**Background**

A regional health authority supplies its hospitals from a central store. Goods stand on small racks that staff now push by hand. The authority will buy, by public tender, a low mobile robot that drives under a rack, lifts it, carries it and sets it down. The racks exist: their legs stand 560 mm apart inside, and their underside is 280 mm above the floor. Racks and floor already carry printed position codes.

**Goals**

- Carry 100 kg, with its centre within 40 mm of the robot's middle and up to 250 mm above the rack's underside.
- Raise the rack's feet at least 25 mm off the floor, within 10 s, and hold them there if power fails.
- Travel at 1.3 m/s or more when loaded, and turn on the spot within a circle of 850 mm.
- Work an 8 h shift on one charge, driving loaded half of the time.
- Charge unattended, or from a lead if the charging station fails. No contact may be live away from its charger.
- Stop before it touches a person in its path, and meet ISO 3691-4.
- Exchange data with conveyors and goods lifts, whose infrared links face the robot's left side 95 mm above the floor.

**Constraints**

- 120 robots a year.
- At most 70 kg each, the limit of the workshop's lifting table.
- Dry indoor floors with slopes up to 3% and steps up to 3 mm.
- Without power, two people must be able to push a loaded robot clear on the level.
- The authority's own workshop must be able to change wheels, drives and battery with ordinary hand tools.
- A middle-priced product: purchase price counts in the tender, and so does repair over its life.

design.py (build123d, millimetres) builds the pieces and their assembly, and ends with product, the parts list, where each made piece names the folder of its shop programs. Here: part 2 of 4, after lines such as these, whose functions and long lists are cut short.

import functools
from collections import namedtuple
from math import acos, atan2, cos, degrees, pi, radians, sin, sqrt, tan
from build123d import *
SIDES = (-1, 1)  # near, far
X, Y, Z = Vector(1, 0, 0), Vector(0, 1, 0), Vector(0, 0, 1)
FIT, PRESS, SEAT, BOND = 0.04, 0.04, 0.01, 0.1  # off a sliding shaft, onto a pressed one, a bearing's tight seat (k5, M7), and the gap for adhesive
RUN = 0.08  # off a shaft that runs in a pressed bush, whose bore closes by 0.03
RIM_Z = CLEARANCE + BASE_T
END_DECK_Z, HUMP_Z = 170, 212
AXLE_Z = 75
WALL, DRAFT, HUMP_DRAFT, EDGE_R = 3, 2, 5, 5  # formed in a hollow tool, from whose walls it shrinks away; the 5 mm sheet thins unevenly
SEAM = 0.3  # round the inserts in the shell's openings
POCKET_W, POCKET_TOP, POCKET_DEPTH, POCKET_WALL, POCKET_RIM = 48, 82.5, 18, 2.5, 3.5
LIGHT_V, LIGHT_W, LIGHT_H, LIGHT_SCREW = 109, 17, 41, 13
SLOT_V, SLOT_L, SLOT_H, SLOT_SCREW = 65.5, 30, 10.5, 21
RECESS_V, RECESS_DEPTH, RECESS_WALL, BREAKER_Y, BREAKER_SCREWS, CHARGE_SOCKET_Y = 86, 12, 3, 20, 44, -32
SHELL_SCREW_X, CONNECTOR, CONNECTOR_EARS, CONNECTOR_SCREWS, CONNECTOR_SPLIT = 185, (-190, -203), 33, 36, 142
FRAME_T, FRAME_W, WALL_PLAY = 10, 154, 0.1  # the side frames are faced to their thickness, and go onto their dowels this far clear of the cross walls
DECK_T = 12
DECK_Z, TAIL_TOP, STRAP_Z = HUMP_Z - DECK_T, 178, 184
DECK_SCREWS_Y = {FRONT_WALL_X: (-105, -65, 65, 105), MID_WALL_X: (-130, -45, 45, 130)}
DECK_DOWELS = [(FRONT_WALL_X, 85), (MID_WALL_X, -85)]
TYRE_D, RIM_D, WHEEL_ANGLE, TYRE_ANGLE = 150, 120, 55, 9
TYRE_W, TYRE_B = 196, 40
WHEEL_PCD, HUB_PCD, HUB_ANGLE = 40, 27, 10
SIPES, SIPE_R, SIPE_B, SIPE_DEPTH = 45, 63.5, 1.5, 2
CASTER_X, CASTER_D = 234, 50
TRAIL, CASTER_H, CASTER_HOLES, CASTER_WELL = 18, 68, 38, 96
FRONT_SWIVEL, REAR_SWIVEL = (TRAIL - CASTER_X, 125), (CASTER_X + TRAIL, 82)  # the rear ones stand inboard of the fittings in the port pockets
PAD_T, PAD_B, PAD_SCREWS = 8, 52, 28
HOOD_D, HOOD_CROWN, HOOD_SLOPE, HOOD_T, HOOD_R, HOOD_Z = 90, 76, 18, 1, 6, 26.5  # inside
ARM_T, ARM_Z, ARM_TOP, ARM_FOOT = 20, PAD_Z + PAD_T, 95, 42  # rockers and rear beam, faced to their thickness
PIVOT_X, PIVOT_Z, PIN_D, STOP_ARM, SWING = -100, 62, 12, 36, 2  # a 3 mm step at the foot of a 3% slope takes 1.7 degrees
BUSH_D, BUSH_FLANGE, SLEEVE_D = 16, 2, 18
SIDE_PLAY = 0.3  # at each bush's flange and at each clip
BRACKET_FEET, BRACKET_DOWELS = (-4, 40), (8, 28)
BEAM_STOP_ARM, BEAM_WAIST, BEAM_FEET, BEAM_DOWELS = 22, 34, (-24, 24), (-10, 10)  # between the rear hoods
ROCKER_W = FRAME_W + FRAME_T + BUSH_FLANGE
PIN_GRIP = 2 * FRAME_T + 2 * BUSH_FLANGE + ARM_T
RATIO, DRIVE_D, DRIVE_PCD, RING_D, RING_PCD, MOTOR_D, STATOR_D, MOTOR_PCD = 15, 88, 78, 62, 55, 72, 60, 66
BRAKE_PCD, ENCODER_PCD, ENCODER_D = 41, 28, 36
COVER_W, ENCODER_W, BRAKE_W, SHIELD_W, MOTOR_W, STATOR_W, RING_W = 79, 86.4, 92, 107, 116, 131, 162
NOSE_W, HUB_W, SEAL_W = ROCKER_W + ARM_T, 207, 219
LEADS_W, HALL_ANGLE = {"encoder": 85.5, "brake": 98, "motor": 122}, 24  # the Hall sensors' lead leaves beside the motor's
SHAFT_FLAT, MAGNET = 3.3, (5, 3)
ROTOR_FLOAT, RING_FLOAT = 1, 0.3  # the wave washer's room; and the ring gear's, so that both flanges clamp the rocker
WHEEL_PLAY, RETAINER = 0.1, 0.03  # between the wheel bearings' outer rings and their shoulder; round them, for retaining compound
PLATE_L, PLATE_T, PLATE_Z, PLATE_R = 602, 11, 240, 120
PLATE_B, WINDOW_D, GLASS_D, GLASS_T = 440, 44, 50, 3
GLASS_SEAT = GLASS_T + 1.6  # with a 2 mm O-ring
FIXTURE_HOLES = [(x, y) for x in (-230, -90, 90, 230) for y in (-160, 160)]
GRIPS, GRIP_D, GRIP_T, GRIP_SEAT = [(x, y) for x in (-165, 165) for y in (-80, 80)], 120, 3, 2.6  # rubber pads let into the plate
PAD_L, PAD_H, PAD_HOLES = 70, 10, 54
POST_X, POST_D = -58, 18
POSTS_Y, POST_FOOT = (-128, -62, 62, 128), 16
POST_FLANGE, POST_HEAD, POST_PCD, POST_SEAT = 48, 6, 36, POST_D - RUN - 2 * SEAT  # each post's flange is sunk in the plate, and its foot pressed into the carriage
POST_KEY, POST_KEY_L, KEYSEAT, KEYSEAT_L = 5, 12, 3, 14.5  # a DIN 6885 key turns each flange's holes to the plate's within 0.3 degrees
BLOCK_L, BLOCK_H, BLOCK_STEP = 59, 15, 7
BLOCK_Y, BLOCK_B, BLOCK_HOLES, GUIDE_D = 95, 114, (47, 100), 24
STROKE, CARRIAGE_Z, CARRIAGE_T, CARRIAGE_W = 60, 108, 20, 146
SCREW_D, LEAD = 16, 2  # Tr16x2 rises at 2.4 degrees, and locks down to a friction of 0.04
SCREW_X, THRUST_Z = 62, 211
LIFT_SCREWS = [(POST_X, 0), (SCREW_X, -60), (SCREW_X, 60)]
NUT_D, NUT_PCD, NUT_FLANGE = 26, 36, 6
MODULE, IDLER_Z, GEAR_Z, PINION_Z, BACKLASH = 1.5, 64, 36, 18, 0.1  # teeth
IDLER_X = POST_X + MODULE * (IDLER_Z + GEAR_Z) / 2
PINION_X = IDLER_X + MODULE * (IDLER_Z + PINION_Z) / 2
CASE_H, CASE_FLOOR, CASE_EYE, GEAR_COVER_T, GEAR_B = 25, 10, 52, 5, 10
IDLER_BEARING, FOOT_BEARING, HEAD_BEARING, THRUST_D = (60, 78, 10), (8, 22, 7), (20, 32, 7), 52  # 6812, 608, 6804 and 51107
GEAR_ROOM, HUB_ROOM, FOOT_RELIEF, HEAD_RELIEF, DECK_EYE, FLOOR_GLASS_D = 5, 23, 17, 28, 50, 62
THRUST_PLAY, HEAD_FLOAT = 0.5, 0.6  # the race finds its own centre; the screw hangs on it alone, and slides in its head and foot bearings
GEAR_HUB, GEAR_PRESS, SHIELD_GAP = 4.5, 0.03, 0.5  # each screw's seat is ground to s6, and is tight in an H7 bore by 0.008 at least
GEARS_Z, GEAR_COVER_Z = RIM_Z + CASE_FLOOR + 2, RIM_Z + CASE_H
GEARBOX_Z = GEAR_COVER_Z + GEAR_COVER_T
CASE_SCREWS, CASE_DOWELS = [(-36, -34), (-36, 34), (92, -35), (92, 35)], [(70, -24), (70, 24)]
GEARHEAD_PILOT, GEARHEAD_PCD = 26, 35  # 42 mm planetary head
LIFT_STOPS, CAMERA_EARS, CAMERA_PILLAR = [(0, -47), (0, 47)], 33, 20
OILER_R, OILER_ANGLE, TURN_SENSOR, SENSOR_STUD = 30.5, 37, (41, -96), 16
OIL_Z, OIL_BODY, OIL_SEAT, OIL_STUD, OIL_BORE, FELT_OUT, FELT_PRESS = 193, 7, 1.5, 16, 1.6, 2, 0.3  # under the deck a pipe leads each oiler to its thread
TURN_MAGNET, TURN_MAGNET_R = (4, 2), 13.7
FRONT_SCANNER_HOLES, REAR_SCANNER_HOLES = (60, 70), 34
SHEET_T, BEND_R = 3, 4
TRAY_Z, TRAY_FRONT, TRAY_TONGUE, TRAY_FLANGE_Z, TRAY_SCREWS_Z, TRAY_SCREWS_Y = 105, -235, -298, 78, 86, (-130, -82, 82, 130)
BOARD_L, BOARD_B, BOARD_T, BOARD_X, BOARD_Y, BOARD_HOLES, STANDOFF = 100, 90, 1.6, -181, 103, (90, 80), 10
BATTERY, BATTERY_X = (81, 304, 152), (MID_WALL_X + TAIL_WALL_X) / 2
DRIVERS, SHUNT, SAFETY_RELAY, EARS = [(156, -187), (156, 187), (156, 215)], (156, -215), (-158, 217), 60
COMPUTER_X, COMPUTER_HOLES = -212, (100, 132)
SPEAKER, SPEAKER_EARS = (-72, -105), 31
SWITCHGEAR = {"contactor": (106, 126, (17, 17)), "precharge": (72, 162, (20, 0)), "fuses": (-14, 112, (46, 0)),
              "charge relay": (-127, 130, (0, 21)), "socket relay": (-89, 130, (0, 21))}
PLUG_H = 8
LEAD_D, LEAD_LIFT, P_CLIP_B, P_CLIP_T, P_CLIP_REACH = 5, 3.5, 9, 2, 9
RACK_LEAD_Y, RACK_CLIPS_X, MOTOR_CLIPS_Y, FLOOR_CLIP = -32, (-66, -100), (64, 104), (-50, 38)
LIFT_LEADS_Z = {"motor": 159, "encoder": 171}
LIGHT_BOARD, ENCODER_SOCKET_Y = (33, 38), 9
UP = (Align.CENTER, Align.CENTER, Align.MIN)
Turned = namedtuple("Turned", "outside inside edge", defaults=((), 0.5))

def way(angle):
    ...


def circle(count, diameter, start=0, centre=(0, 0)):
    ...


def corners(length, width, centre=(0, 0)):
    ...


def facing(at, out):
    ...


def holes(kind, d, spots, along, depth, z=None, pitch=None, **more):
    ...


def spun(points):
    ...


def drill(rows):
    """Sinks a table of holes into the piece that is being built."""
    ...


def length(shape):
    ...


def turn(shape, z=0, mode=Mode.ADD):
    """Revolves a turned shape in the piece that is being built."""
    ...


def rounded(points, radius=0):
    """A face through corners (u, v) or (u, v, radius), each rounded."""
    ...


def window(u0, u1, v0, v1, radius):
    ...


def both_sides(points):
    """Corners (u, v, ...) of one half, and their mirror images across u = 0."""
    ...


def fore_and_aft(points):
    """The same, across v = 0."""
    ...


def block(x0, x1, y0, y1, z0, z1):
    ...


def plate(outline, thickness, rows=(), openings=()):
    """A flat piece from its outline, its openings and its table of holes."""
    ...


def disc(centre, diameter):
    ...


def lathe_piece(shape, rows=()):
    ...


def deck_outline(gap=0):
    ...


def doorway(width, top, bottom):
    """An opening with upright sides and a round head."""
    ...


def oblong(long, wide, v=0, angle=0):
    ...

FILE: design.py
def make_battery_pad():
    return plate(window(-16, 16, -140, 140, 4), 3)


# ================================================================== rockers, rear beam and casters
STOP_HOLE, BEAM_STOP_HOLE = (round(SLEEVE_D + 2 * arm * sin(radians(SWING)), 1) for arm in (STOP_ARM, BEAM_STOP_ARM))
ROCKER_PAD_SPOTS = [FRONT_SWIVEL[0] + k * PAD_SCREWS / 2 for k in (-1, 1)]
BEAM_PAD_SPOTS = [side * REAR_SWIVEL[1] + k * PAD_SCREWS / 2 for side in SIDES for k in (-1, 1)]
ROCKER_HOLES = (holes("clear", 4, circle(6, DRIVE_PCD, 0, (0, AXLE_Z)), -Z, ARM_T, z=ARM_T) + holes("reamed", BUSH_D, [(PIVOT_X, PIVOT_Z)], -Z, ARM_T, z=ARM_T)
                + holes("clear", 6, [(x, ARM_TOP) for x in ROCKER_PAD_SPOTS], -Y, ARM_TOP - ARM_Z, z=ARM_T / 2))
BEAM_HOLES = holes("reamed", BUSH_D, [(0, PIVOT_Z)], -Z, ARM_T, z=ARM_T) + holes("clear", 6, [(y, ARM_TOP) for y in BEAM_PAD_SPOTS], -Y, ARM_TOP - ARM_Z, z=ARM_T / 2)


def bracket_holes(arm, feet, dowels):
    return (holes("reamed", PIN_D, [(0, PIVOT_Z - RIM_Z), (arm, PIVOT_Z - RIM_Z)], -Z, FRAME_T, z=FRAME_T)
            + holes("blind", 5, [(u, 0) for u in feet], Y, 13, z=FRAME_T / 2) + holes("dowel", 4, [(u, 0) for u in dowels], Y, 8, z=FRAME_T / 2))


BRACKET_HOLES, BEAM_BRACKET_HOLES = bracket_holes(STOP_ARM, BRACKET_FEET, BRACKET_DOWELS), bracket_holes(BEAM_STOP_ARM, BEAM_FEET, BEAM_DOWELS)


def rocker_window():
    return window(-82, -56, 54, 82, 8)


def make_rocker():
    """Carries a drive in its eye and a front caster at its tip; one shape serves both sides."""
    tip = FRONT_SWIVEL[0] - 24
    with BuildPart() as rocker:
        with BuildSketch() as outline:
            add(rounded([(0, ARM_TOP), (tip, ARM_TOP, 4), (tip, ARM_Z, 2), (-184, ARM_Z, 10), (-156, ARM_FOOT, 16), (0, ARM_FOOT)]))
            add(disc((0, AXLE_Z), DRIVE_D + 4))
            fillet(outline.vertices().filter_by(lambda v: -46 < v.X < -20), 12)
            add([disc((0, AXLE_Z), RING_D), disc((PIVOT_X - STOP_ARM, PIVOT_Z), STOP_HOLE), rocker_window()], mode=Mode.SUBTRACT)
        extrude(amount=ARM_T)
        drill(ROCKER_HOLES)
    return rocker.part


def make_rear_beam():
    tip = REAR_SWIVEL[1] + 24
    outline = rounded(both_sides([(tip, ARM_TOP, 4), (tip, ARM_Z, 2), (BEAM_WAIST + 6, ARM_Z, 8), (BEAM_WAIST, ARM_FOOT, 10)]))
    return plate(outline, ARM_T, BEAM_HOLES, [disc((BEAM_STOP_ARM, PIVOT_Z), BEAM_STOP_HOLE)])


def bracket(u0, u1, rows):
    top = PIVOT_Z - RIM_Z + 14
    return plate(rounded([(u0, 0), (u1, 0), (u1, top, 12), (u0, top, 12)]), FRAME_T, rows)


def make_pivot_bracket():
    return bracket(-14, STOP_ARM + 14, BRACKET_HOLES)


def make_beam_bracket():
    return bracket(-BEAM_WAIST, BEAM_WAIST, BEAM_BRACKET_HOLES)


PAD_REACH = ROCKER_W + ARM_T / 2 - FRONT_SWIVEL[1]
CASTER_TAPS = holes("tapped", 5, corners(CASTER_HOLES, CASTER_HOLES), Z, PAD_T, z=0)
FRONT_PAD_HOLES = CASTER_TAPS + holes("tapped", 6, circle(2, PAD_SCREWS, 0, (0, PAD_REACH)), Z, PAD_T, z=0)
REAR_PAD_HOLES = CASTER_TAPS + holes("tapped", 6, circle(2, PAD_SCREWS, 90), Z, PAD_T, z=0)


def make_front_caster_pad():
    return plate(window(-PAD_B / 2, PAD_B / 2, -PAD_B / 2, PAD_REACH + ARM_T / 2, 5), PAD_T, FRONT_PAD_HOLES)


def make_rear_caster_pad():
    return plate(window(-PAD_B / 2, PAD_B / 2, -PAD_B / 2, PAD_B / 2, 5), PAD_T, REAR_PAD_HOLES)


HOOD_HOLES = holes("clear", 5, corners(CASTER_HOLES, CASTER_HOLES), Z, HOOD_T, z=-HOOD_T)


def hood_room(grow=0):
    """Half the section of a hood's inside; z runs down from its crown."""
    r, crown, deep = HOOD_D / 2 + grow, HOOD_CROWN / 2 + grow * tan(radians(90 - HOOD_SLOPE) / 2), CASTER_H - HOOD_Z
    shoulder = (r - crown) / tan(radians(HOOD_SLOPE)) - grow
    return rounded([(0, -grow), (crown, -grow, HOOD_R + grow), (r, shoulder, HOOD_R + grow), (r, deep), (0, deep)])


def make_caster_hood():
    """A spun cup over a caster, whose skirt hangs in the base's hole and keeps what the wheel throws out of the body."""
    with BuildPart() as hood:
        with BuildSketch(Plane.XZ):
            add(hood_room(HOOD_T))
            add(hood_room(), mode=Mode.SUBTRACT)
        revolve(axis=Axis.Z)
        drill(HOOD_HOLES)
    return hood.part


CLIP_GROOVE, CLIP_T, PIN_END = 9, 1.1, 3  # DIN 6799
PIVOT_PIN = Turned([(PIN_D - RUN - 1.6, PIN_D - RUN, 0.8), (PIN_D - RUN, PIN_END - 0.8), (CLIP_GROOVE, CLIP_T + 0.1), (PIN_D - RUN, PIN_GRIP + SIDE_PLAY), (16, 2.2), (16, 14.4, 0.8)], edge=0)
PIVOT_BUSH = Turned([(22, BUSH_FLANGE - SIDE_PLAY), (BUSH_D + PRESS, 9.5)], [(PIN_D, BUSH_FLANGE - SIDE_PLAY + 9.5)])


def make_pivot_pin():
    return lathe_piece(PIVOT_PIN)


def make_pivot_bush():
    return lathe_piece(PIVOT_BUSH)


def make_caster_plate():
    """Casters are drawn on the floor about their swivel, with the wheel trailing along +x."""
    with BuildPart() as part:
        extrude(Pos(0, 0, CASTER_H - 3) * window(-25, 25, -25, 25, 5), 3, Z)
        turn(Turned([(22, 2), (14, 7), (34, 2)]), z=CASTER_H - 14)
        drill(holes("clear", 5, corners(CASTER_HOLES, CASTER_HOLES), -Z, 3, z=CASTER_H))
    return part.part


def make_caster_fork():
    axle, crown = CASTER_D / 2, CASTER_H - 11.9
    with BuildPart() as fork:
        turn(Turned([(36, 6.8)], [(14.1, 6.8)], 1), z=crown)
        for side in SIDES:
            with BuildSketch(Plane.XZ.offset(side * 12)):
                add(rounded([(-10, crown + 2), (-10, crown - 10, 5), (TRAIL - 3, axle - 8, 4), (TRAIL + 9, axle - 8, 6), (TRAIL + 9, axle + 8, 8), (10, crown + 2)]))
            extrude(amount=1.25, both=True)
        with Locations(Pos(TRAIL, 0, axle) * Rot(90, 0, 0)):
            Cylinder(3, 27)
            with Locations((0, 0, -13.75), (0, 0, 13.75)):
                Cylinder(5, 1.5)
    return fork.part


def make_caster_wheel():
    r = CASTER_D / 2
    with BuildPart() as wheel:
        with BuildSketch(Plane.XZ):
            add(rounded(fore_and_aft([(3.05, 10.5), (8, 10.5), (9, 7.5), (18, 7.5), (19, 10), (r, 10, 5)])))
        revolve(axis=Axis.Z)
    return wheel.part


# ================================================================== wheel drive, drawn about the axle with z outward
WHEEL = Turned([(RIM_D, 38), (106.5, 88.5, 5)], [(104, 32), (50, 2), (25, 9)])
WHEEL_W = TYRE_W + 1
WHEEL_HOLES = holes("counterbored", 5, circle(4, WHEEL_PCD), -Z, 9, z=length(WHEEL))
HUB = Turned([(35 + SEAT, 10), (38, 2.5), (50 - FIT, 11.5)], [(16, 3), (0, 21)])
HUB_HOLES = holes("blind", 5, circle(4, WHEEL_PCD), -Z, 7.6, z=length(HUB), runout=2) + holes("counterbored", 3, circle(6, HUB_PCD, HUB_ANGLE), -Z, length(HUB), z=length(HUB))
BEARING_HOUSING = Turned([(DRIVE_D, 8), (68, 32)], [(RING_D, 6), (47 + RETAINER, 7), (43, 11 - WHEEL_PLAY), (47 + RETAINER, 9 + WHEEL_PLAY), (62, 7)])
BEARING_HOUSING_HOLES = holes("clear", 4, circle(6, DRIVE_PCD), Z, 8, z=0)
RING_PINS = circle(6, RING_PCD, 30)  # each takes 150 N at the peak torque
MOTOR_HOUSING = Turned([(MOTOR_D, 42), (DRIVE_D, 8)], [(STATOR_D, 31), (55, 5), (22, 6), (18.5, 4 - RING_FLOAT), (RING_D, 4 + RING_FLOAT)])
MOTOR_HOUSING_HOLES = (holes("tapped", 4, circle(6, DRIVE_PCD), -Z, 8, z=50) + holes("dowel", 3, RING_PINS, -Z, 6.2, z=46 - RING_FLOAT)
                       + holes("blind", 3, circle(4, MOTOR_PCD, 45), Z, 11.5, z=0))
END_SHIELD = Turned([(54 - FIT, 2), (MOTOR_D, 7), (STATOR_D - FIT, 2)], [(17, 3 - ROTOR_FLOAT), (22, 8 + ROTOR_FLOAT)])
END_SHIELD_HOLES = holes("clear", 3, circle(4, MOTOR_PCD, 45), Z, 7, z=2) + holes("tapped", 2.5, circle(3, BRAKE_PCD, 30), Z, 11, z=0)
MOTOR_COVER = Turned([(59, 27), (MOTOR_D, 3)], [(0, 2), (54, 28)])
MOTOR_COVER_HOLES = holes("clear", 3, circle(4, MOTOR_PCD, 45), -Z, 3, z=30)
GROMMET_D = 8
MOTOR_LEAD_HOLES = [hole for out in (Y, way(90 + HALL_ANGLE)) for hole in holes("plain", GROMMET_D, [out * MOTOR_D / 2 + Z * (LEADS_W["motor"] - MOTOR_W)], -out, 9)]
COVER_LEADS = [LEADS_W[name] - COVER_W for name in ("encoder", "brake")]
ROTOR_SHAFT = Turned([(8 - FIT, 17), (10 + SEAT, 7), (13, 13), (16 - FIT, 19), (19, 2), (13, 2), (10 + SEAT, 7), (8 - FIT, 14)], [(MAGNET[0] + 0.1, 1), (0, 80)], 0.3)
SHAFT_FLATS = [(0, 15), (70, 81)]  # for the brake's disc and the sun gear


def make_wheel():
    return lathe_piece(WHEEL, WHEEL_HOLES)


def make_tyre():
    r = TYRE_D / 2
    with BuildPart() as tyre:
        with BuildSketch(Plane.XZ):
            add(rounded(fore_and_aft([(RIM_D / 2, TYRE_B / 2 - 1), (SIPE_R - 1.5, TYRE_B / 2), (r, TYRE_B / 2, 5)])))
        revolve(axis=Axis.Z)
        root, flank = r - SIPE_DEPTH, TYRE_B / 2 - SIPE_DEPTH
        groove = [(root, 5), (r + 1, 5), (r + 1, TYRE_B / 2 + 1)]
        sipe = rounded([*groove, (SIPE_R, TYRE_B / 2 + 1), (SIPE_R, flank), (root, flank, 5 - SIPE_DEPTH)])
        notch = rounded([*groove, (r - 4.5, TYRE_B / 2 + 1), (r - 4.5, flank - 1), (root, flank - 4)])
        cuts = [Solid.extrude(Plane.XZ.offset(SIPE_B / 2) * shape, Y * SIPE_B) for shape in (sipe, notch)]
        add([Rot(0, 0, 360 * k / SIPES) * Rot(flip, 0, 0) * cuts[k % 5 in (2, 3)] for k in range(SIPES) for flip in (0, 180)], mode=Mode.SUBTRACT)
    return tyre.part


def make_wheel_hub():
    return lathe_piece(HUB, HUB_HOLES)


def make_bearing_housing():
    return lathe_piece(BEARING_HOUSING, BEARING_HOUSING_HOLES)


def make_motor_housing():
    return lathe_piece(MOTOR_HOUSING, MOTOR_HOUSING_HOLES + MOTOR_LEAD_HOLES)


def make_end_shield():
    return lathe_piece(END_SHIELD, END_SHIELD_HOLES)


def lead_slot(wide, end, inner, outer):
    """A slot along the motor cover, between two radii, from a round end at the encoder's lead to z = end."""
    return Solid.extrude(Plane.XZ.offset(-inner) * Rot(0, 0, 180) * doorway(wide, wide / 2 - COVER_LEADS[0], -end), Y * (outer - inner))


def make_motor_cover():
    """Its slot is open to the rim, so it slides over the plugged leads of brake and encoder."""
    with BuildPart() as cover:
        turn(MOTOR_COVER)
        drill(MOTOR_COVER_HOLES)
        add(lead_slot(GROMMET_D, length(MOTOR_COVER), 20, MOTOR_D), mode=Mode.SUBTRACT)
    return cover.part


def make_lead_grommet():
    """Fills the cover's slot, and is slit to go round both leads."""
    inner, outer, long = MOTOR_COVER.inside[1][0] / 2, MOTOR_COVER.outside[0][0] / 2 + 0.2, length(MOTOR_COVER)
    with BuildPart() as part:
        add([lead_slot(GROMMET_D + 0.8, long - 3.5, inner - 2, inner - 0.5), lead_slot(GROMMET_D, long - 3.5, inner - 0.5, outer),
             lead_slot(GROMMET_D, long, inner + 0.1, outer), lead_slot(GROMMET_D + 3, long - 3.5, outer, outer + 2)])
        drill(holes("plain", 4, [(0, 20, z) for z in COVER_LEADS], Y, 15))
        add(block(-0.1, 0.1, 20, 35, COVER_LEADS[0], long), mode=Mode.SUBTRACT)
    return part.part


def make_rotor_shaft():
    with BuildPart() as shaft:
        turn(ROTOR_SHAFT)
        add([block(SHAFT_FLAT, 5, -5, 5, *span) for span in SHAFT_FLATS], mode=Mode.SUBTRACT)
    return shaft.part


def flatted_bore(z0, z1):
    return Solid.make_cylinder(4, z1 - z0, Plane((0, 0, z0))) & block(-5, SHAFT_FLAT + FIT / 2, -5, 5, z0, z1)


def make_stator():
    """Twelve wound teeth; the core starts at z = 0."""
    with BuildPart() as stator:
        turn(Turned([(STATOR_D - FIT, 16)], [(52, 16)]))
        with PolarLocations(21.3, 12):
            Box(9.6, 3.5, 16, align=UP)
        with Locations((0, 0, -3.5)), PolarLocations(22, 12):
            Box(7, 8, 23, align=UP)
        turn(Turned([(53, 2)], [(46, 2)]), z=-4.5)
        add([Rot(0, 0, angle) * block(-4, 4, 22, 26, -12, -4) for angle in (0, HALL_ANGLE)])  # terminals of the three phases, and of the Hall sensors
    return stator.part


def make_rotor():
    with BuildPart() as rotor:
        turn(Turned([(27, 18)], [(16, 18)], 0.4))
        with Locations((0, 0, 1)), PolarLocations(14.2, 10):
            Box(2.6, 7, 16, align=UP)
    return rotor.part


def make_reducer_ring():
    return lathe_piece(Turned([(RING_D - FIT / 2, 30)], [(50, 27), (43, 3)]), holes("plain", 3, RING_PINS, Z, 6.5, z=0))


CARRIER_HOLES = holes("blind", 3, circle(6, HUB_PCD, HUB_ANGLE), -Z, 11, z=HUB_W - RING_W)


def make_reducer_carrier():
    """Both stages, with their planets between the carrier's cheeks, and the output journal."""
    with BuildPart() as carrier:
        turn(Turned([(47, 2)], [(14, 2)]), z=1)
        turn(Turned([(47, 2)]), z=13)
        turn(Turned([(47, 3), (38, 4), (35 + SEAT, 15), (16 - FIT, 2)]), z=23)
        for z, count, sun, start in ((3, 3, 12.4, 0), (15, 4, 24, 45)):
            with Locations((0, 0, z)), PolarLocations((49.6 + sun) / 4, count, start):
                Cylinder((49.6 - sun) / 4, 10 if count == 3 else 8, align=UP)
        drill(CARRIER_HOLES)
    return carrier.part


def make_reducer_sun():
    with BuildPart() as sun:
        turn(Turned([(12, 11)]), z=1.5)
        add(flatted_bore(1, 13), mode=Mode.SUBTRACT)
    return sun.part


BRAKE_HOLES = holes("clear", 2.5, circle(3, BRAKE_PCD, 30), Z, 15, z=0) + holes("blind", 2, circle(2, ENCODER_PCD), Z, 5, z=0)


def make_brake():
    return lathe_piece(Turned([(48, 15)], [(15, 9.9), (33, 3.2), (15, 1.9)]), BRAKE_HOLES)


def make_brake_disc():
    with BuildPart() as part:
        turn(Turned([(13, 4), (32, 3), (13, 1)]), z=6)
        add(flatted_bore(5, 15), mode=Mode.SUBTRACT)
    return part.part


def make_wave_washer():
    """Presses the rear bearing's outer ring; it is drawn 0.3 higher than its room."""
    r, thick = 10.8, 0.25
    rise = ROTOR_FLOAT + 0.3 - thick
    with BuildPart() as washer:
        with BuildSketch(Plane.XZ):
            with BuildLine():
                lower = ThreePointArc((-r - 0.2, rise), (0, 0), (r + 0.2, rise))
                upper = ThreePointArc((-r - 0.2, rise + thick), (0, thick), (r + 0.2, rise + thick))
                for end in (0, 1):
                    Line(lower @ end, upper @ end)
            make_face()
        extrude(amount=r + 1, both=True)
        add(ring(2 * r, 17.5, 2, 0), mode=Mode.INTERSECT)
    return washer.part


def make_encoder_board():
    return plate(disc((0, 0), ENCODER_D), BOARD_T, holes("plain", 2.2, circle(2, ENCODER_PCD), Z, BOARD_T, z=0))


# ================================================================== lift
def involute_gear(teeth):
    """The face of a spur gear of 20 degrees, with a tooth on +x."""
    pitch, pressure = MODULE * teeth / 2, radians(20)
    base, root, tip = pitch * cos(pressure), pitch - 1.25 * MODULE, pitch + MODULE
    roll = lambda r: sqrt(max((r / base) ** 2 - 1, 0))
    half = lambda r: degrees((pi * MODULE / 2 - BACKLASH) / (2 * pitch) + tan(pressure) - pressure - roll(r) + atan2(roll(r), 1))
    start = max(base, root + 0.45 * MODULE)
    flank = [(r, half(r)) for r in (start + (tip - start) * (k / 4) ** 1.4 for k in range(5))]
    foot = [(root, min(half(start) + degrees(0.36 * MODULE / root), 0.94 * 180 / teeth)), (root + 0.14 * MODULE, half(start) + degrees(0.14 * MODULE / root)), flank[0]]
    edges = []
    for k in range(teeth):
        at = lambda r, angle: way(360 * k / teeth + angle) * r
        for hand in (-1, 1):
            edges += [Edge.make_three_point_arc(*[at(r, hand * a) for r, a in foot]), Edge.make_spline([at(r, hand * a) for r, a in flank])]
        edges += [Edge.make_three_point_arc(at(tip, -half(tip)), at(tip, 0), at(tip, half(tip))),
                  Edge.make_three_point_arc(at(root, foot[0][1]), at(root, 180 / teeth), at(root, 360 / teeth - foot[0][1]))]
    return Face(Wire(edges))


def tip_d(teeth):
    return MODULE * (teeth + 2)


def mesh_angle(teeth, centre):
    """How a gear at that centre stands when it meshes with the idler. To find its mesh it turns half a tooth at most, which moves its nut 0.03."""
    bearing = degrees(atan2(centre[1], centre[0] - IDLER_X))
    return (bearing + 180 + 180 / teeth + bearing * IDLER_Z / teeth) % (360 / teeth)


KEY, KEY_L, KEYWAY = 2, 10, 5  # DIN 6885 key for an 8 mm shaft, and how far the hub's keyway reaches from the axis
IDLER = Turned([(tip_d(IDLER_Z), GEAR_B + 1.5)], [(IDLER_BEARING[1] - SEAT, GEAR_B), (74, 1.5)], 0.4)
SCREW_GEAR = Turned([(tip_d(GEAR_Z) - 4, tip_d(GEAR_Z), 1.2), (tip_d(GEAR_Z), GEAR_B - 1.2), (SCREW_D, GEAR_HUB)], [(8, GEAR_B + GEAR_HUB)], 0.3)
SCREW_EYE = tip_d(GEAR_Z) + GEAR_ROOM  # each screw comes down through the cover with its gear on
PINION_HUB = 7
PINION = Turned([(19, PINION_HUB), (tip_d(PINION_Z), GEAR_B + 1)], [(8, PINION_HUB + GEAR_B + 1)], 0.3)
PINION_HOLES = holes("tapped", 3, [(-9.5, 0, PINION_HUB / 2)], X, 6.5)


def gear(blank, teeth, rows=(), keyed=True):
    with BuildPart() as part:
        turn(blank)
        extrude(involute_gear(teeth), length(blank), Z, mode=Mode.INTERSECT)
        if keyed:
            add(block(0, KEYWAY, -KEY / 2, KEY / 2, 0, length(blank)), mode=Mode.SUBTRACT)
        if rows:
            drill(rows)
    return part.part


def make_idler():
    return gear(IDLER, IDLER_Z, keyed=False)


def make_screw_gear():
    return gear(SCREW_GEAR, GEAR_Z)


def make_gear_shield():
    """Turns with its screw, and shuts the hole in the gear cover."""
    return plate(disc((0, 0), SCREW_EYE - 2 * SHIELD_GAP), SHEET_T, openings=[disc((0, 0), 8.3)])


def make_pinion():
    return gear(PINION, PINION_Z, PINION_HOLES)


def gearbox_outline():
    return rounded(fore_and_aft([(SCREW_X + 37, 97, 34), (SCREW_X - 24, 97, 24), (23, 59, 8), (0, 59, 40), (POST_X - 37, 29, 25)]))


CASE_HOLES = holes("clear", 5, CASE_SCREWS, -Z, CASE_H, z=CASE_H) + holes("reamed", 5, CASE_DOWELS, -Z, CASE_H, z=CASE_H)

GEARHEAD_SPOTS = circle(4, GEARHEAD_PCD, 45, (PINION_X, 0))
CAMERA_SPOTS = circle(2, 2 * CAMERA_EARS, 90, (IDLER_X, 0))
GEAR_COVER_HOLES = (holes("clear", 5, CASE_SCREWS, Z, GEAR_COVER_T, z=0) + holes("reamed", 5, CASE_DOWELS, Z, GEAR_COVER_T, z=0) + holes("sunk", 3, GEARHEAD_SPOTS, Z, GEAR_COVER_T, z=0)
                    + holes("tapped", 4, [*CAMERA_SPOTS, FLOOR_CLIP], Z, GEAR_COVER_T, z=0) + holes("sunk", 4, LIFT_STOPS, Z, GEAR_COVER_T, z=0))


def make_gear_case():
    with BuildPart() as case:
        extrude(gearbox_outline(), CASE_H, Z)
        with BuildSketch(Plane.XY.offset(CASE_FLOOR)):
            add([disc((IDLER_X, 0), tip_d(IDLER_Z) + GEAR_ROOM), disc((PINION_X, 0), tip_d(PINION_Z) + GEAR_ROOM), *[disc(at, tip_d(GEAR_Z) + GEAR_ROOM) for at in LIFT_SCREWS]])
        extrude(amount=CASE_H, mode=Mode.SUBTRACT)
        with Locations((IDLER_X, 0, CASE_FLOOR)):  # the hollow axle of the idler, through which the floor camera looks
            Cylinder(IDLER_BEARING[0] / 2 + 2, 2, align=UP)
            Cylinder((IDLER_BEARING[0] + SEAT) / 2, CASE_H - CASE_FLOOR, align=UP)
            Cylinder(CASE_EYE / 2, 2 * CASE_H, mode=Mode.SUBTRACT)
        with Locations([(*at, CASE_FLOOR - FOOT_BEARING[2]) for at in LIFT_SCREWS]):  # bearing seats, relieved under the inner rings
            Cylinder((FOOT_BEARING[1] - SEAT) / 2, FOOT_BEARING[2], align=UP, mode=Mode.SUBTRACT)
            Cylinder(FOOT_RELIEF / 2, 2, mode=Mode.SUBTRACT)
        with Locations((PINION_X, 0, CASE_FLOOR - PINION_HUB)):
            Cylinder(HUB_ROOM / 2, PINION_HUB, align=UP, mode=Mode.SUBTRACT)
        drill(CASE_HOLES)
    return case.part


def make_gear_cover():
    return plate(gearbox_outline(), GEAR_COVER_T, GEAR_COVER_HOLES, [disc((IDLER_X, 0), CASE_EYE), disc((PINION_X, 0), GEARHEAD_PILOT), *[disc(at, SCREW_EYE) for at in LIFT_SCREWS]])


POSTS = [(POST_X, y) for y in POSTS_Y]
POST_AXES = [Pos(x, y) * Rot(0, 0, 90 if y < 0 else -90) for x, y in POSTS]  # each key faces the centre plane
KEYSEAT_R = (POST_D - RUN) / 2 - KEYSEAT
NUT_SPOTS = [spot for at in LIFT_SCREWS for spot in circle(4, NUT_PCD, 45, at)]
CARRIAGE_HOLES = holes("clear", 8, POSTS, -Z, CARRIAGE_T, z=CARRIAGE_T) + holes("tapped", 4, NUT_SPOTS, -Z, CARRIAGE_T, z=CARRIAGE_T)


def post_keyways():
    """Round-ended slots that run out of the posts' sockets."""
    reach, wide = KEYSEAT_R + POST_KEY + 0.2, POST_KEY + FIT
    return [axis * Pos(reach / 2, 0) * oblong(reach + wide, wide) for axis in POST_AXES]


def make_carriage():
    """A bar under the posts, with two arms that pass the cameras and the motor to reach the rear nuts."""
    front, back, end = POST_X - 24, POST_X + 24, SCREW_X + 24
    half = [(back, 36, 12), (end, 36, 22), (end, 84, 22), (42, 84, 20), (24, 72, 20), (back, 72, 12), (back, CARRIAGE_W, 6), (front, CARRIAGE_W, 6)]
    with BuildPart() as carriage:
        with BuildSketch():
            add(rounded(fore_and_aft(half)))
            add([disc(at, NUT_D) for at in LIFT_SCREWS], mode=Mode.SUBTRACT)
        extrude(amount=CARRIAGE_T)
        with Locations([(*at, CARRIAGE_T - POST_FOOT) for at in POSTS]):
            Cylinder(POST_SEAT / 2, POST_FOOT, align=UP, mode=Mode.SUBTRACT)
        for keyway in post_keyways():
            extrude(Pos(0, 0, CARRIAGE_T) * keyway, POST_FOOT, -Z, mode=Mode.SUBTRACT)
        drill(CARRIAGE_HOLES)
    return carriage.part


POST_Z = CARRIAGE_Z + CARRIAGE_T - POST_FOOT
POST = Turned([(POST_D - RUN, PLATE_Z - POST_Z - 0.8), (POST_D - RUN, POST_D + 1.5, 0.8), (POST_FLANGE - 0.2, POST_HEAD)], edge=0.6)
POST_SPOTS = circle(4, POST_PCD, 45)
POST_HOLES = holes("blind", 8, [(0, 0, 0)], Z, 24) + holes("tapped", 5, POST_SPOTS, -Z, POST_HEAD, z=length(POST))
GUIDE_Z = CARRIAGE_Z + CARRIAGE_T + STROKE  # the bushes' lower ends stop the carriage
GUIDE_BUSH = Turned([(GUIDE_D - 0.2, DECK_Z - GUIDE_Z - 1), (GUIDE_D - 0.2, GUIDE_D + PRESS, 1), (GUIDE_D + PRESS, DECK_T), (30 - FIT, 9)], [(POST_D, HUMP_Z + 9 - GUIDE_Z)])
THRUST_COLLAR = Turned([(20 - FIT / 2, HEAD_BEARING[2] + 2 * HEAD_FLOAT), (23, 5.5 - HEAD_FLOAT), (33, 7), (35 + SEAT, 3.5), (44, 2)], [(8, 15 + HEAD_FLOAT), (20, 10)], 0.4)
COLLAR_HOLES = holes("drilled", TURN_MAGNET[0] + 0.1, [(TURN_MAGNET_R, 0, length(THRUST_COLLAR))], -Z, TURN_MAGNET[1])
LIFT_STOP = Turned([(14, CARRIAGE_Z - GEARBOX_Z)])
LIFT_STOP_HOLES = holes("blind", 4, [(0, 0, 0)], Z, 10)


def keyseat_outline():
    """Open at the post's foot; it ends inside the carriage."""
    return Plane.YZ.offset(KEYSEAT_R) * window(-POST_KEY / 2, POST_KEY / 2, -POST_KEY, KEYSEAT_L, 2)


def make_post():
    with BuildPart() as post:
        turn(POST)
        extrude(keyseat_outline(), KEYSEAT, X, mode=Mode.SUBTRACT)
        drill(POST_HOLES)
    return post.part


def make_guide_bush():
    return lathe_piece(GUIDE_BUSH)


def make_thrust_collar():
    return lathe_piece(THRUST_COLLAR, COLLAR_HOLES)


def make_lift_stop():
    return lathe_piece(LIFT_STOP, LIFT_STOP_HOLES)


BLOCK_SPOTS = corners(*BLOCK_HOLES)
BLOCK_POSTS = [(0, y - BLOCK_Y) for y in POSTS_Y[2:]]
BLOCK_TABLE = holes("counterbored", 5, BLOCK_SPOTS[:2], -Z, BLOCK_H, z=BLOCK_H) + holes("clear", 5, BLOCK_SPOTS[2:], -Z, BLOCK_H, z=BLOCK_H)
BLOCK_BORE = [(0, 0), (15, 0), (15, 9), (10, 9), (10, 10.5), (13, 10.5), (13, BLOCK_H), (0, BLOCK_H)]  # r, z: the bush's collar below, the wiper above


def block_outline():
    return window(-BLOCK_L / 2, BLOCK_L / 2, -BLOCK_B / 2, BLOCK_B / 2, 2)


def block_steps():
    """Open corners at the rear, for the heads of two screws."""
    return [window(x - 6, x + 20, *sorted((y - 6 * y / abs(y), y * 2)), 5.5) for x, y in BLOCK_SPOTS[2:]]


def make_guide_block():
    """Holds down two bushes and carries their wipers."""
    with BuildPart() as part:
        extrude(block_outline(), BLOCK_H, Z)
        for step in block_steps():
            extrude(Pos(0, 0, BLOCK_STEP) * step, BLOCK_H, Z, mode=Mode.SUBTRACT)
        add([Pos(*at) * spun(BLOCK_BORE) for at in BLOCK_POSTS], mode=Mode.SUBTRACT)
        drill(BLOCK_TABLE)
    return part.part


DECK_SCREWS = [(x, y) for x, row in DECK_SCREWS_Y.items() for y in row]
BLOCK_SCREWS = [(POST_X + x, side * BLOCK_Y + y) for side in SIDES for x, y in BLOCK_SPOTS]
OILER_ANGLES = [180 - OILER_ANGLE, OILER_ANGLE, OILER_ANGLE]  # away from the camera
OILERS = [tuple(Vector(at) + way(angle) * OILER_R)[:2] for at, angle in zip(LIFT_SCREWS, OILER_ANGLES)]
RACK_CLIP_SPOTS = [(x, RACK_LEAD_Y - P_CLIP_REACH) for x in RACK_CLIPS_X]
DECK_HOLES = (holes("sunk", 4, DECK_SCREWS, -Z, DECK_T, z=DECK_T) + holes("reamed", 4, DECK_DOWELS, -Z, DECK_T, z=DECK_T)
              + holes("clear", 5, [TURN_SENSOR], -Z, DECK_T, z=DECK_T) + holes("tapped", 5, BLOCK_SCREWS, -Z, DECK_T, z=DECK_T)
              + holes("tapped", 4, circle(2, 2 * CAMERA_EARS, 90) + RACK_CLIP_SPOTS, -Z, DECK_T, z=DECK_T) + holes("clear", 4, OILERS, -Z, DECK_T, z=DECK_T))


def oil_seats():
    """Slots under the deck, which aim the oil pipes at their screws."""
    return [Pos(*at) * oblong(16, OIL_BODY + 0.2, 0, angle + 90) for at, angle in zip(OILERS, OILER_ANGLES)]


def make_deck():
    """The three screws hang from it, and it lies flush in the top of the shell."""
    recess, race, seat, deep = THRUST_Z - DECK_Z, (THRUST_D + THRUST_PLAY) / 2, HEAD_BEARING[1] - SEAT, HEAD_BEARING[2]
    with BuildPart() as deck:
        with BuildSketch():
            add(deck_outline())
            add([disc((0, 0), DECK_EYE), *[disc(at, GUIDE_D) for at in POSTS]], mode=Mode.SUBTRACT)
        extrude(amount=DECK_T)
        seats = spun([(0, 0), (seat / 2, 0), (seat / 2, deep), (HEAD_RELIEF / 2, deep), (HEAD_RELIEF / 2, recess), (race, recess), (race, DECK_T), (0, DECK_T)])
        add([Pos(*at) * seats for at in LIFT_SCREWS], mode=Mode.SUBTRACT)
        for slot in oil_seats():
            extrude(slot, OIL_SEAT, Z, mode=Mode.SUBTRACT)
        drill(DECK_HOLES)
    return deck.part


PLATE_SCREWS = [(x + u, y + v) for x, y in POSTS for u, v in POST_SPOTS]
PLATE_HOLES = (holes("sunk", 5, PLATE_SCREWS, -Z, PLATE_T, z=PLATE_T) + holes("tapped", 6, FIXTURE_HOLES, -Z, PLATE_T, z=PLATE_T)
               + holes("tapped", 4, corners(PAD_HOLES, PAD_HOLES), -Z, PLATE_T, z=PLATE_T))
WINDOW_PAD_HOLES = holes("counterbored", 4, corners(PAD_HOLES, PAD_HOLES), Z, PAD_H, z=0)


def make_lifting_plate():
    with BuildPart() as part:
        with BuildSketch():
            RectangleRounded(PLATE_L, PLATE_B, PLATE_R)
            Circle(WINDOW_D / 2, mode=Mode.SUBTRACT)
        extrude(amount=PLATE_T)
        with Locations(POSTS):
            Cylinder(POST_FLANGE / 2, POST_HEAD, align=UP, mode=Mode.SUBTRACT)
        with Locations([(*at, PLATE_T - GRIP_SEAT) for at in GRIPS]):
            Cylinder(GRIP_D / 2, GRIP_SEAT, align=UP, mode=Mode.SUBTRACT)
        drill(PLATE_HOLES)
    return part.part


def make_grip_pad():
    """Stands just proud of the plate, so that the rack rests on rubber."""
    return plate(disc((0, 0), GRIP_D - 2 * SEAM), GRIP_T)


def make_window_pad():
    """Holds the glass of the rack camera, on an O-ring, under the plate."""
    with BuildPart() as pad:
        extrude(window(-PAD_L / 2, PAD_L / 2, -PAD_L / 2, PAD_L / 2, 2), PAD_H, Z)
        seat = PAD_H - GLASS_SEAT
        add(spun([(0, 0), (WINDOW_D / 2 - 1, 0), (WINDOW_D / 2 - 1, seat), (GLASS_D / 2 + 0.1, seat), (GLASS_D / 2 + 0.1, PAD_H), (0, PAD_H)]), mode=Mode.SUBTRACT)
        drill(WINDOW_PAD_HOLES)
    return pad.part


SCREW_FOOT, SCREW_TOP, KEY_Z = RIM_Z + CASE_FLOOR - FOOT_BEARING[2], THRUST_Z + 14, GEARS_Z + 2
SHIELD_Z, HEAD_WASHER_Z = GEARS_Z + length(SCREW_GEAR), DECK_Z - HEAD_FLOAT - 2


def make_lead_screw():
    """Bought with its nut and both ends machined. A hexagon key in its top holds it while the lock nut is tightened, and turns it to level the carriage."""
    shoulder, journal = SHIELD_Z + SHEET_T, 8 - FIT / 2
    with BuildPart() as screw:
        turn(Turned([(6, journal, 1.5), (journal, GEARS_Z - SCREW_FOOT - 1.5), (8 + GEAR_PRESS, shoulder - GEARS_Z), (SCREW_D, HEAD_WASHER_Z - shoulder),
                     (journal, SCREW_TOP - HEAD_WASHER_Z - 12), (8, 12)], edge=0.4))
        add(block(KEYWAY - 0.2 - KEY, 5, -KEY / 2, KEY / 2, KEY_Z - SCREW_FOOT, KEY_Z - SCREW_FOOT + KEY_L), mode=Mode.SUBTRACT)
        hexagon(4, SCREW_TOP - SCREW_FOOT - 4, SCREW_TOP - SCREW_FOOT, Mode.SUBTRACT)
    return screw.part


def make_lead_nut():
    """The cup in its top gathers the oil that runs down the thread from the felt."""
    bore, high, cup = SCREW_D + 0.1, NUT_FLANGE + CARRIAGE_T - 0.5, 1.5
    shape = Turned([(NUT_PCD + 10, NUT_FLANGE), (NUT_D - FIT, high - NUT_FLANGE)], [(bore, high - cup), (bore, NUT_D - 1.5, cup)], 0.3)
    return lathe_piece(shape, holes("clear", 4, circle(4, NUT_PCD, 45), Z, NUT_FLANGE, z=0))


def make_key(size=KEY, long=KEY_L):
    with BuildPart() as key:
        Box(size, size, long, align=UP)
    return key.part


def make_thrust_race():
    """The housing washer of a 51107 with its cage and balls."""
    with BuildPart() as race:
        turn(Turned([(52, 3.3)], [(37, 3.3)], 0.4))
        turn(Turned([(48, 1.6)], [(39, 1.6)], 0), z=5.2)
        with Locations((0, 0, 6)), PolarLocations(21.75, 16):
            Sphere(3, rotation=(0, 0, 180))
    return race.part


def make_thrust_washer():
    with BuildPart() as washer:
        turn(Turned([(52, 3.3)], [(35, 3.3)], 0.4), z=8.7)
        with Locations((0, 0, 6)):
            Torus(21.75, 3.02, mode=Mode.SUBTRACT)
    return washer.part


# ================================================================== boards
BOARD_SPOTS = corners(*BOARD_HOLES)


def make_control_board():
    return plate(window(-BOARD_L / 2, BOARD_L / 2, -BOARD_B / 2, BOARD_B / 2, 3), BOARD_T, holes("plain", 3.2, BOARD_SPOTS, Z, BOARD_T, z=0))


def make_power_board():
    return plate(window(-BOARD_L / 2, BOARD_L / 2, -BOARD_B / 2, BOARD_B / 2, 3), BOARD_T, holes("plain", 3.2, BOARD_SPOTS, Z, BOARD_T, z=0))


def make_light_board():
    u, v = LIGHT_BOARD[0] / 2, LIGHT_BOARD[1] / 2
    return plate(window(-u, u, -v, v, 10), BOARD_T, holes("plain", 2.7, circle(2, 2 * LIGHT_SCREW), Z, BOARD_T, z=0))


# ================================================================== bought units
# The plugs of a unit: where each sits, and the way in which its cable leaves.
LIFT_MOTOR_PLUGS = {name: ((15, 21, z - GEARBOX_Z), Y) for name, z in LIFT_LEADS_Z.items()}
CAMERA_PLUGS = {"link": ((-22, 13, 6), -X)}
DRIVER_PLUGS = {name: ((12 * k - 42, 0, 70), Z) for k, name in enumerate(("motor", "encoder", "brake", "stop out", "stop in", "bus in", "bus out", "power"))}
SHUNT_PLUGS = {"power": DRIVER_PLUGS["power"]}
RELAY_PLUGS = {name: ((12 * k - 42, y, 70), Z) for y, row in ((-7, ("fields", "supply", "front scanner", "status", "charging", "contactor", "rear bumper", "far driver")),
                                                            (7, ("front bumper", "shell", None, "near driver", "near hall", "precharge", "rear scanner", "far hall")))
               for k, name in enumerate(row) if name}
COMPUTER_PLUGS = {"network": ((27, -36, 45), Z), "control": ((27, -12, 45), Z), "front scanner": ((27, 12, 45), Z), "supply": ((27, 36, 45), Z),
                  "antenna": ((52, -36, 45), Z), "rack camera": ((52, -12, 45), Z), "rear scanner": ((46, 30, 45), Z), "floor camera": ((65, 24, 38), X)}
BATTERY_PLUGS = {"power": ((35, -70, BATTERY[2] + 6), X), "monitor": ((35, 130, BATTERY[2] + 6), X)}
BREAKER_PLUGS = {"battery": ((-28, 10, -31), -X), "charge": ((-28, -8, -31), -X), "contactor": ((28, 10, -12), X), "electronics": ((28, -8, -26), X)}
CONTACTOR_PLUGS = {"in": ((0, 0, 40), Z), "out": ((-18, -3, 18), -X), "precharge": ((0, 18, 23), Y), "coil": ((18, 0, 14), X)}
PRECHARGE_PLUGS = {"contactor": ((14, 9, 23), X), "coil": ((14, 9, 11), X)}
FUSE_PLUGS = {"in": ((39, 11, 18), X), "far": ((39, -11, 21), X), "lift": ((39, -11, 10), X), "near": ((-39, -11, 21), -X), "shunt": ((-39, -11, 10), -X)}
CHARGE_RELAY_PLUGS = {"link": ((7, 7, 30), Z), "plus": ((7, -7, 30), Z), "minus": ((-7, -7, 30), Z), "pilot": ((-7, 7, 30), Z)}
SOCKET_RELAY_PLUGS = {"link": ((7, 7, 30), Z), "battery": ((7, -7, 30), Z), "socket": ((-7, -7, 30), Z), "plugged in": ((-7, 7, 30), Z)}
FRONT_SCANNER_PLUGS = {"link": ((43.5, 4, 26), X), "supply": ((43.5, 20, 26), X), "outputs": ((43.5, 36, 33), X), "fields": ((30, 46, 33), Y)}
REAR_SCANNER_PLUGS = {"link": ((-21.5, -14, 9), -X), "supply": ((-21.5, 0, 9), -X), "outputs": ((-21.5, 14, 9), -X)}
SPEAKER_PLUGS = {"signal": ((-22, 0, 8), Z)}
INFRARED_PLUGS = {"link": ((0, 9, -9), Y)}
STOP_PLUGS = {"contacts": ((0, 14, -16), Y)}
SELECTOR_BLOCK = (30, 40, 43)  # two contact blocks on their adapter, IEC 60947-5-1
SELECTOR_PLUGS = {"contacts": ((0, SELECTOR_BLOCK[1] / 2, -32), Y)}
NETWORK_BACK, NETWORK_PLUG, NETWORK_BOOT = 20, (14, 12, 22), (0, 16, -16)  # the coupler's back; its angled plug, and where the lead leaves that
# Where the leads leave the two halves of the shell's connector.
SHELL_PLUG_LEADS = {**{name: ((26, y, z), X) for z, row in ((-12, ("network", "antenna", "rear near light")), (-6, ("selector", "power button", "rear far light")))
                       for y, name in zip((6, 0, -6), row)},
                    "infrared": ((26, -6, -20), X), "near stop": ((-26, 5, -10), -X), "front near light": ((-26, -5, -19), -X),
                    "far stop": ((-8, 10, -4), Y), "front far light": ((-2, 10, -4), Y)}
SHELL_SOCKET_LEADS = {name: ((x, 10, 30), Y) for name, x in {"control": -15, "safety": -6, "power button": 2, "network": 12, "antenna": 24}.items()}


def plugs(table):
    """Keyed plugs, seated in their sockets on the unit that is being built."""
    for at, out in table.values():
        with Locations(facing(at, out)):
            Box(10, 10, PLUG_H + 2)
            Cylinder(4, PLUG_H, align=UP)
            with Locations((5, 0, 2)):
                Box(1.6, 3, 4)


def housing(long, wide, high, z=0, radius=2):
    extrude(Pos(0, 0, z) * window(-long / 2, long / 2, -wide / 2, wide / 2, radius), high, Z)


def ears(u, v, wide, thick=3):
    """A foot with two holes for M4 screws, at (u, v) and opposite."""
    extrude(oblong(2 * abs(Vector(u, v)) + wide, wide, 0, degrees(atan2(v, u))), thick, Z)
    drill(holes("clear", 4, [(u, v), (-u, -v)], Z, thick, z=0))


GEARHEAD_HOLES = holes("blind", 3, circle(4, GEARHEAD_PCD, 45), Z, 8, z=0)


def make_lift_motor():
    with BuildPart() as motor:
        turn(Turned([(GEARHEAD_PILOT - FIT, 2), (42, 26)], [(8.1, 28)]), z=-2)
        housing(42, 42, 20, 26, 4)
        housing(40, 40, 54, 46, 6)
        housing(42, 42, 8, 46, 4)
        housing(42, 42, 28, 92, 3)
        housing(38, 38, 12, 120, 10)
        plugs(LIFT_MOTOR_PLUGS)
        drill(GEARHEAD_HOLES)
    return motor.part


def make_lift_motor_shaft():
    with BuildPart() as shaft:
        turn(Turned([(8 - FIT / 2, 50.5)], edge=0.4), z=-25)
        add(block(3, KEYWAY - 0.2, -KEY / 2 + 0.01, KEY / 2 - 0.01, -22, -8))
    return shaft.part


def make_camera():
    """A code reader whose lens and ring light look along -z."""
    with BuildPart() as camera:
        housing(44, 44, 30, 0, 5)
        turn(Turned([(48, 11)], [(40, 2), (0, 9)]), z=-10)
        turn(Turned([(16, 3)]), z=-10)
        with Locations((0, 0, -8)), PolarLocations(15, 10):
            Cylinder(2, 2)
        ears(0, CAMERA_EARS, 11, 4)
        plugs(CAMERA_PLUGS)
    return camera.part


def make_driver(table=DRIVER_PLUGS):
    with BuildPart() as driver:
        housing(100, 22, 70)
        with Locations([(x, 0, 4) for x in range(-44, 45, 8)]):
            Box(2.5, 26, 58, align=UP)
        ears(EARS, 0, 11)
        plugs(table)
    return driver.part


def make_shunt_regulator():
    return make_driver(SHUNT_PLUGS)


def make_safety_relay():
    with BuildPart() as relay:
        housing(100, 28, 58)
        housing(98, 26, 12, 58)
        ears(EARS, 0, 11)
        plugs(RELAY_PLUGS)
    return relay.part


def make_computer():
    with BuildPart() as computer:
        housing(130, 120, 38, 0, 4)
        housing(124, COMPUTER_HOLES[1] + 12, 3)
        add(block(16, 65, -56, 56, 30, 45))
        with Locations([(-24, y, 38) for y in range(-54, 55, 9)]):
            Box(76, 3, 7, align=UP)
        drill(holes("clear", 4, corners(*COMPUTER_HOLES), Z, 3, z=0))
        plugs(COMPUTER_PLUGS)
    return computer.part


def make_battery():
    with BuildPart() as battery:
        housing(*BATTERY, 0, 5)
        for (x, y, _), _ in BATTERY_PLUGS.values():
            add(block(x - 15, x, y - 12, y + 12, BATTERY[2], BATTERY[2] + 13))
        for side in SIDES:  # two webbing handles, beside the strap
            with BuildSketch(Plane.YZ.offset(side * 29)):
                add(rounded(both_sides([(55, BATTERY[2]), (42, BATTERY[2] + 24, 14)])))
                add(rounded(both_sides([(53, BATTERY[2]), (41, BATTERY[2] + 22, 12)])), mode=Mode.SUBTRACT)
            extrude(amount=9, both=True)
        plugs(BATTERY_PLUGS)
    return battery.part


BREAKER_TAPS = holes("blind", 3, circle(2, BREAKER_SCREWS), -Z, 6, z=0)


def make_breaker():
    """Drawn from its front face, z outward; the handle has an eye for a padlock."""
    with BuildPart() as breaker:
        housing(56, 32, 40, -40)
        housing(26, 16, 4)
        add(block(-11, 11, 1, 6, 4, 14))
        drill(BREAKER_TAPS + holes("plain", 4.5, [(0, 1, 9.5)], Y, 5))
        plugs(BREAKER_PLUGS)
    return breaker.part


def make_precharge_relay():
    with BuildPart() as relay:
        housing(28, 28, 30)
        ears(*SWITCHGEAR["precharge"][2], 11)
        plugs(PRECHARGE_PLUGS)
    return relay.part


CONNECTOR_TAPS = holes("blind", 3, circle(2, CONNECTOR_SCREWS), -Z, 9, z=0)


def make_shell_plug():
    """Hangs under the shell's front deck, at z = 0; its tapered nose finds the socket as the shell comes down."""
    high = END_DECK_Z - WALL - CONNECTOR_SPLIT - 1
    with BuildPart() as part:
        housing(52, 20, high, -high)
        extrude(Pos(0, 0, -high) * window(-22.5, 22.5, -7, 7, 3), 12, -Z, taper=10)
        drill(CONNECTOR_TAPS)
    return part.part


def make_shell_socket():
    high = CONNECTOR_SPLIT - TRAY_Z
    with BuildPart() as part:
        housing(52, 20, high)
        extrude(Pos(0, 0, high) * window(-22.5, 22.5, -7, 7, 3), 12, -Z, taper=10, mode=Mode.SUBTRACT)
        ears(CONNECTOR_EARS, 0, 11)
    return part.part


def make_roof_clip():
    with BuildPart() as clip:
        housing(20, 20, 2, -2)
        with BuildSketch(Plane.YZ):
            add(window(-11.5, 11.5, -20.5, -1, 4))
            add(window(-10, 10, -19, -2.5, 2.5), mode=Mode.SUBTRACT)
        extrude(amount=5, both=True)
    return clip.part


def make_contactor():
    with BuildPart() as contactor:
        turn(Turned([(37, 40)], edge=2))
        ears(*SWITCHGEAR["contactor"][2], 11)
        plugs(CONTACTOR_PLUGS)
    return contactor.part


def make_fuse_block():
    with BuildPart() as fuses:
        housing(78, 32, 26)
        with Locations([(x, 0, 26) for x in (-15, -5, 5, 15)]):
            Box(4, 19, 7, align=UP)
        ears(*SWITCHGEAR["fuses"][2], 11)
        plugs(FUSE_PLUGS)
    return fuses.part


def make_charge_relay(table=CHARGE_RELAY_PLUGS):
    with BuildPart() as relay:
        housing(30, 30, 30)
        add(block(6, 10, 15, 21, 16, 28))  # its fuse
        ears(*SWITCHGEAR["charge relay"][2], 11)
        plugs(table)
    return relay.part


def make_socket_relay():
    return make_charge_relay(SOCKET_RELAY_PLUGS)


def make_speaker():
    with BuildPart() as speaker:
        ears(0, SPEAKER_EARS, 11)
        turn(Turned([(52, 8), (32, 24, 4), (28, 10)], edge=0))
        turn(Turned([(44, 16, 6)], edge=0), mode=Mode.SUBTRACT)
        plugs(SPEAKER_PLUGS)
    return speaker.part


FRONT_SCANNER_TAPS = holes("blind", 4, corners(*FRONT_SCANNER_HOLES), Z, 8, z=0)
REAR_SCANNER_TAPS = holes("blind", 3, circle(2, REAR_SCANNER_HOLES, 90), Z, 7, z=0)
SCANNER_BASE_H = 69


def make_front_scanner():
    with BuildPart() as scanner:
        add(block(-43, 43.5, -46, 46, 0, SCANNER_BASE_H))
        add(block(-44, -42, -30, 30, 0, SCANNER_BASE_H - 8))
        extrude(window(-48.5, -43.7, -30, 30, 1.5), SCANNER_BASE_H, Z)  # the display at its front
        fillet(scanner.edges().group_by(Axis.Z)[-1].filter_by(lambda edge: edge.center().X < -43.5), 1)
        drill(FRONT_SCANNER_TAPS)
        plugs(FRONT_SCANNER_PLUGS)
    return scanner.part


def make_scanner_window():
    return lathe_piece(Turned([(70, 23)], [(66, 23)], 0))


def make_scanner_cone():
    return lathe_piece(Turned([(85.5, 72.5, 14.5)], [(70, 14.5)], 0))


def make_scanner_cap():
    return lathe_piece(Turned([(89, 1), (95.5, 6.5)], edge=0.6))


def make_rear_scanner():
    with BuildPart() as scanner:
        outline = lambda inset: window(inset - 21.5, 25 - inset, inset - 24, 24 - inset, 5 - inset)
        for inset, z0, z1 in ((0, 0, 29.3), (0.4, 29.3, 29.7), (0, 29.7, 31)):  # body, seam and lid
            extrude(Pos(0, 0, z0) * outline(inset), z1 - z0, Z)
        with Locations([(x, y, 31) for x in (-17.5, 21) for y in (-20, 20)]):  # the lid's screws
            Cylinder(2.2, 1.5, align=UP)
        turn(Turned([(47, 1.5), (44, 41.5, 28.5), (43, 6), (43, 30, 3)], edge=0), z=31)
        with BuildSketch(Plane.XZ):  # the rib that carries the head
            Polygon((-25, 31), (-16, 31), (-16, 66), (-24.5, 66), align=None)
        extrude(amount=8, both=True)
        drill(REAR_SCANNER_TAPS)
        plugs(REAR_SCANNER_PLUGS)
    return scanner.part


def make_infrared_unit():
    with BuildPart() as unit:
        housing(50, 18, 3, -3)
        housing(32, 18, 13, -16)
        with Locations((-7, 0), (7, 0)):
            Cylinder(2.5, 2, align=UP)
        drill(holes("clear", 2.5, circle(2, 2 * SLOT_SCREW), -Z, 3, z=0))
        plugs(INFRARED_PLUGS)
    return unit.part


# Panel fittings are drawn from the floor of their pocket, z outward.
def make_stop_button():
    with BuildPart() as button:
        turn(Turned([(22, 12), (30, 22.5), (39.5, 4), (39.5, 30, 1.5)], edge=0.4), z=-12)
        with Locations((0, 0, 22.5)), PolarLocations(26.9, 10):
            Cylinder(8, 6, align=UP, mode=Mode.SUBTRACT)
        with BuildSketch(Plane.XY.offset(28)):  # three arrows, sunk in the head, show the way to release it
            for start in (15, 135, 255):
                SlotArc(Edge.make_three_point_arc(*[way(start + turned) * 12.5 for turned in (0, 35, 70)]), 0.9)
                with Locations(Pos(way(start) * 12.5) * Rot(0, 0, start - 90)):
                    RegularPolygon(2, 3)
        extrude(amount=-0.4, mode=Mode.SUBTRACT)
    return button.part


def make_stop_contacts():
    with BuildPart() as contacts:
        turn(Turned([(30, 7)]), z=-7)
        housing(28, 28, 19, -26)
        turn(Turned([(22, 11)], edge=0), z=-11, mode=Mode.SUBTRACT)
        plugs(STOP_PLUGS)
    return contacts.part


def make_antenna_socket():
    with BuildPart() as socket:
        turn(Turned([(7, 8), (12, 10), (13, 12), (15, 2), (13, 4)], [(0, 29), (10, 7)], 0.6), z=-18)
        hexagon(15, 0, 3)
        turn(Turned([(4, 6)], [(0, 3), (2, 3)], 0), z=11)
    return socket.part


def make_network_socket():
    """An RJ45 coupler under a square spring cap."""
    with BuildPart() as socket:
        housing(27, 27, POCKET_DEPTH, 0, 1)
        add([block(*sorted((side * 8, side * 14)), -9, 9, 4, 12) for side in SIDES], mode=Mode.SUBTRACT)  # finger holds
        turn(Turned([(19, NETWORK_BACK - 12), (22, 12), (24, 13)]), z=-NETWORK_BACK)
        with Locations((0, 0, -NETWORK_BACK)):  # the inner jack, IEC 60603-7, and the ledge for the plug's latch
            add([block(-5.95, 5.95, -3.4, 3.4, 0, 13), block(-3.1, 3.1, -5, 0, 0, 13), block(-3.1, 3.1, -5.7, 0, 2, 13)], mode=Mode.SUBTRACT)
    return socket.part


def make_network_plug():
    """An RJ45 plug whose lead leaves upward; z = 0 is the coupler's back."""
    with BuildPart() as part:
        housing(*NETWORK_PLUG, -NETWORK_PLUG[2])
        add(block(-5.85, 5.85, -3.3, 3.3, 0, 13))
        with BuildSketch(Plane.YZ):  # the latch
            Polygon((-3.3, 12.5), (-4.2, 12.5), (-5.5, 2.1), (-4.9, 2.1), (-4.9, 0.5), (-4.2, 0.5), (-4.2, 4), (-3.3, 11), align=None)
        extrude(amount=3, both=True)
        with Locations(facing(NETWORK_BOOT, -Y)):
            Cylinder(4, 12, align=UP)
    return part.part


def make_charge_socket():
    """For a charger on a lead, which also brings the pilot voltage. Any plug in it opens a switch, whether the charger is on or not."""
    with BuildPart() as socket:
        turn(Turned([(18, 10), (22, 12), (27, 3), (24, 6)], [(0, 19), (17, 12)]), z=-22)
        with Locations((0, 0, -3)), PolarLocations(4.5, 3, 90):
            Cylinder(1.2, 7, align=UP)
    return socket.part


def make_power_button():
    with BuildPart() as button:
        turn(Turned([(8, 10), (12, 10), (15, 3), (9, 2)]), z=-20)
    return button.part


def make_selector():
    with BuildPart() as selector:
        turn(Turned([(22, 12), (25, 3), (19, 2)]), z=-12)
        add(block(-3, 3, -9, 9, 5, 14))  # its grip
    return selector.part


def make_selector_contacts():
    wide, high, deep = SELECTOR_BLOCK
    with BuildPart() as contacts:
        turn(Turned([(wide, 7)]), z=-7)
        housing(wide, high, deep - 7, -deep)
        turn(Turned([(22, 11)], edge=0), z=-11, mode=Mode.SUBTRACT)
        plugs(SELECTOR_PLUGS)
    return contacts.part


def make_limit_switch():
    return lathe_piece(Turned([(6.6, 2), (8, 20), (6, 3)], edge=0.3))


def make_turn_sensor():
    """Its tongue lies over a magnet in a thrust collar, and so shows that the screws turn with the motor."""
    aim = Vector(LIFT_SCREWS[1]) - Vector(TURN_SENSOR)
    with BuildPart() as sensor:
        turn(Turned([(5, SENSOR_STUD)], edge=0.3), z=-SENSOR_STUD)
        add([block(-3.5, 3.5, -6, 4, 0, 8), block(-8, 2, -8, 3, 7, 15)])
        with Locations(Pos(0, 0, 15) * Rot(0, 0, degrees(atan2(aim.Y, aim.X)))):
            Box(aim.length - TURN_MAGNET_R + 2, 4, 1.2, align=(Align.MIN, Align.CENTER, Align.MAX))
    return sensor.part


def make_oiler():
    """The nut of its oil pipe."""
    return lathe_piece(Turned([(7, 7.5)], [(4, 6), (OIL_BORE, 1.5)]))
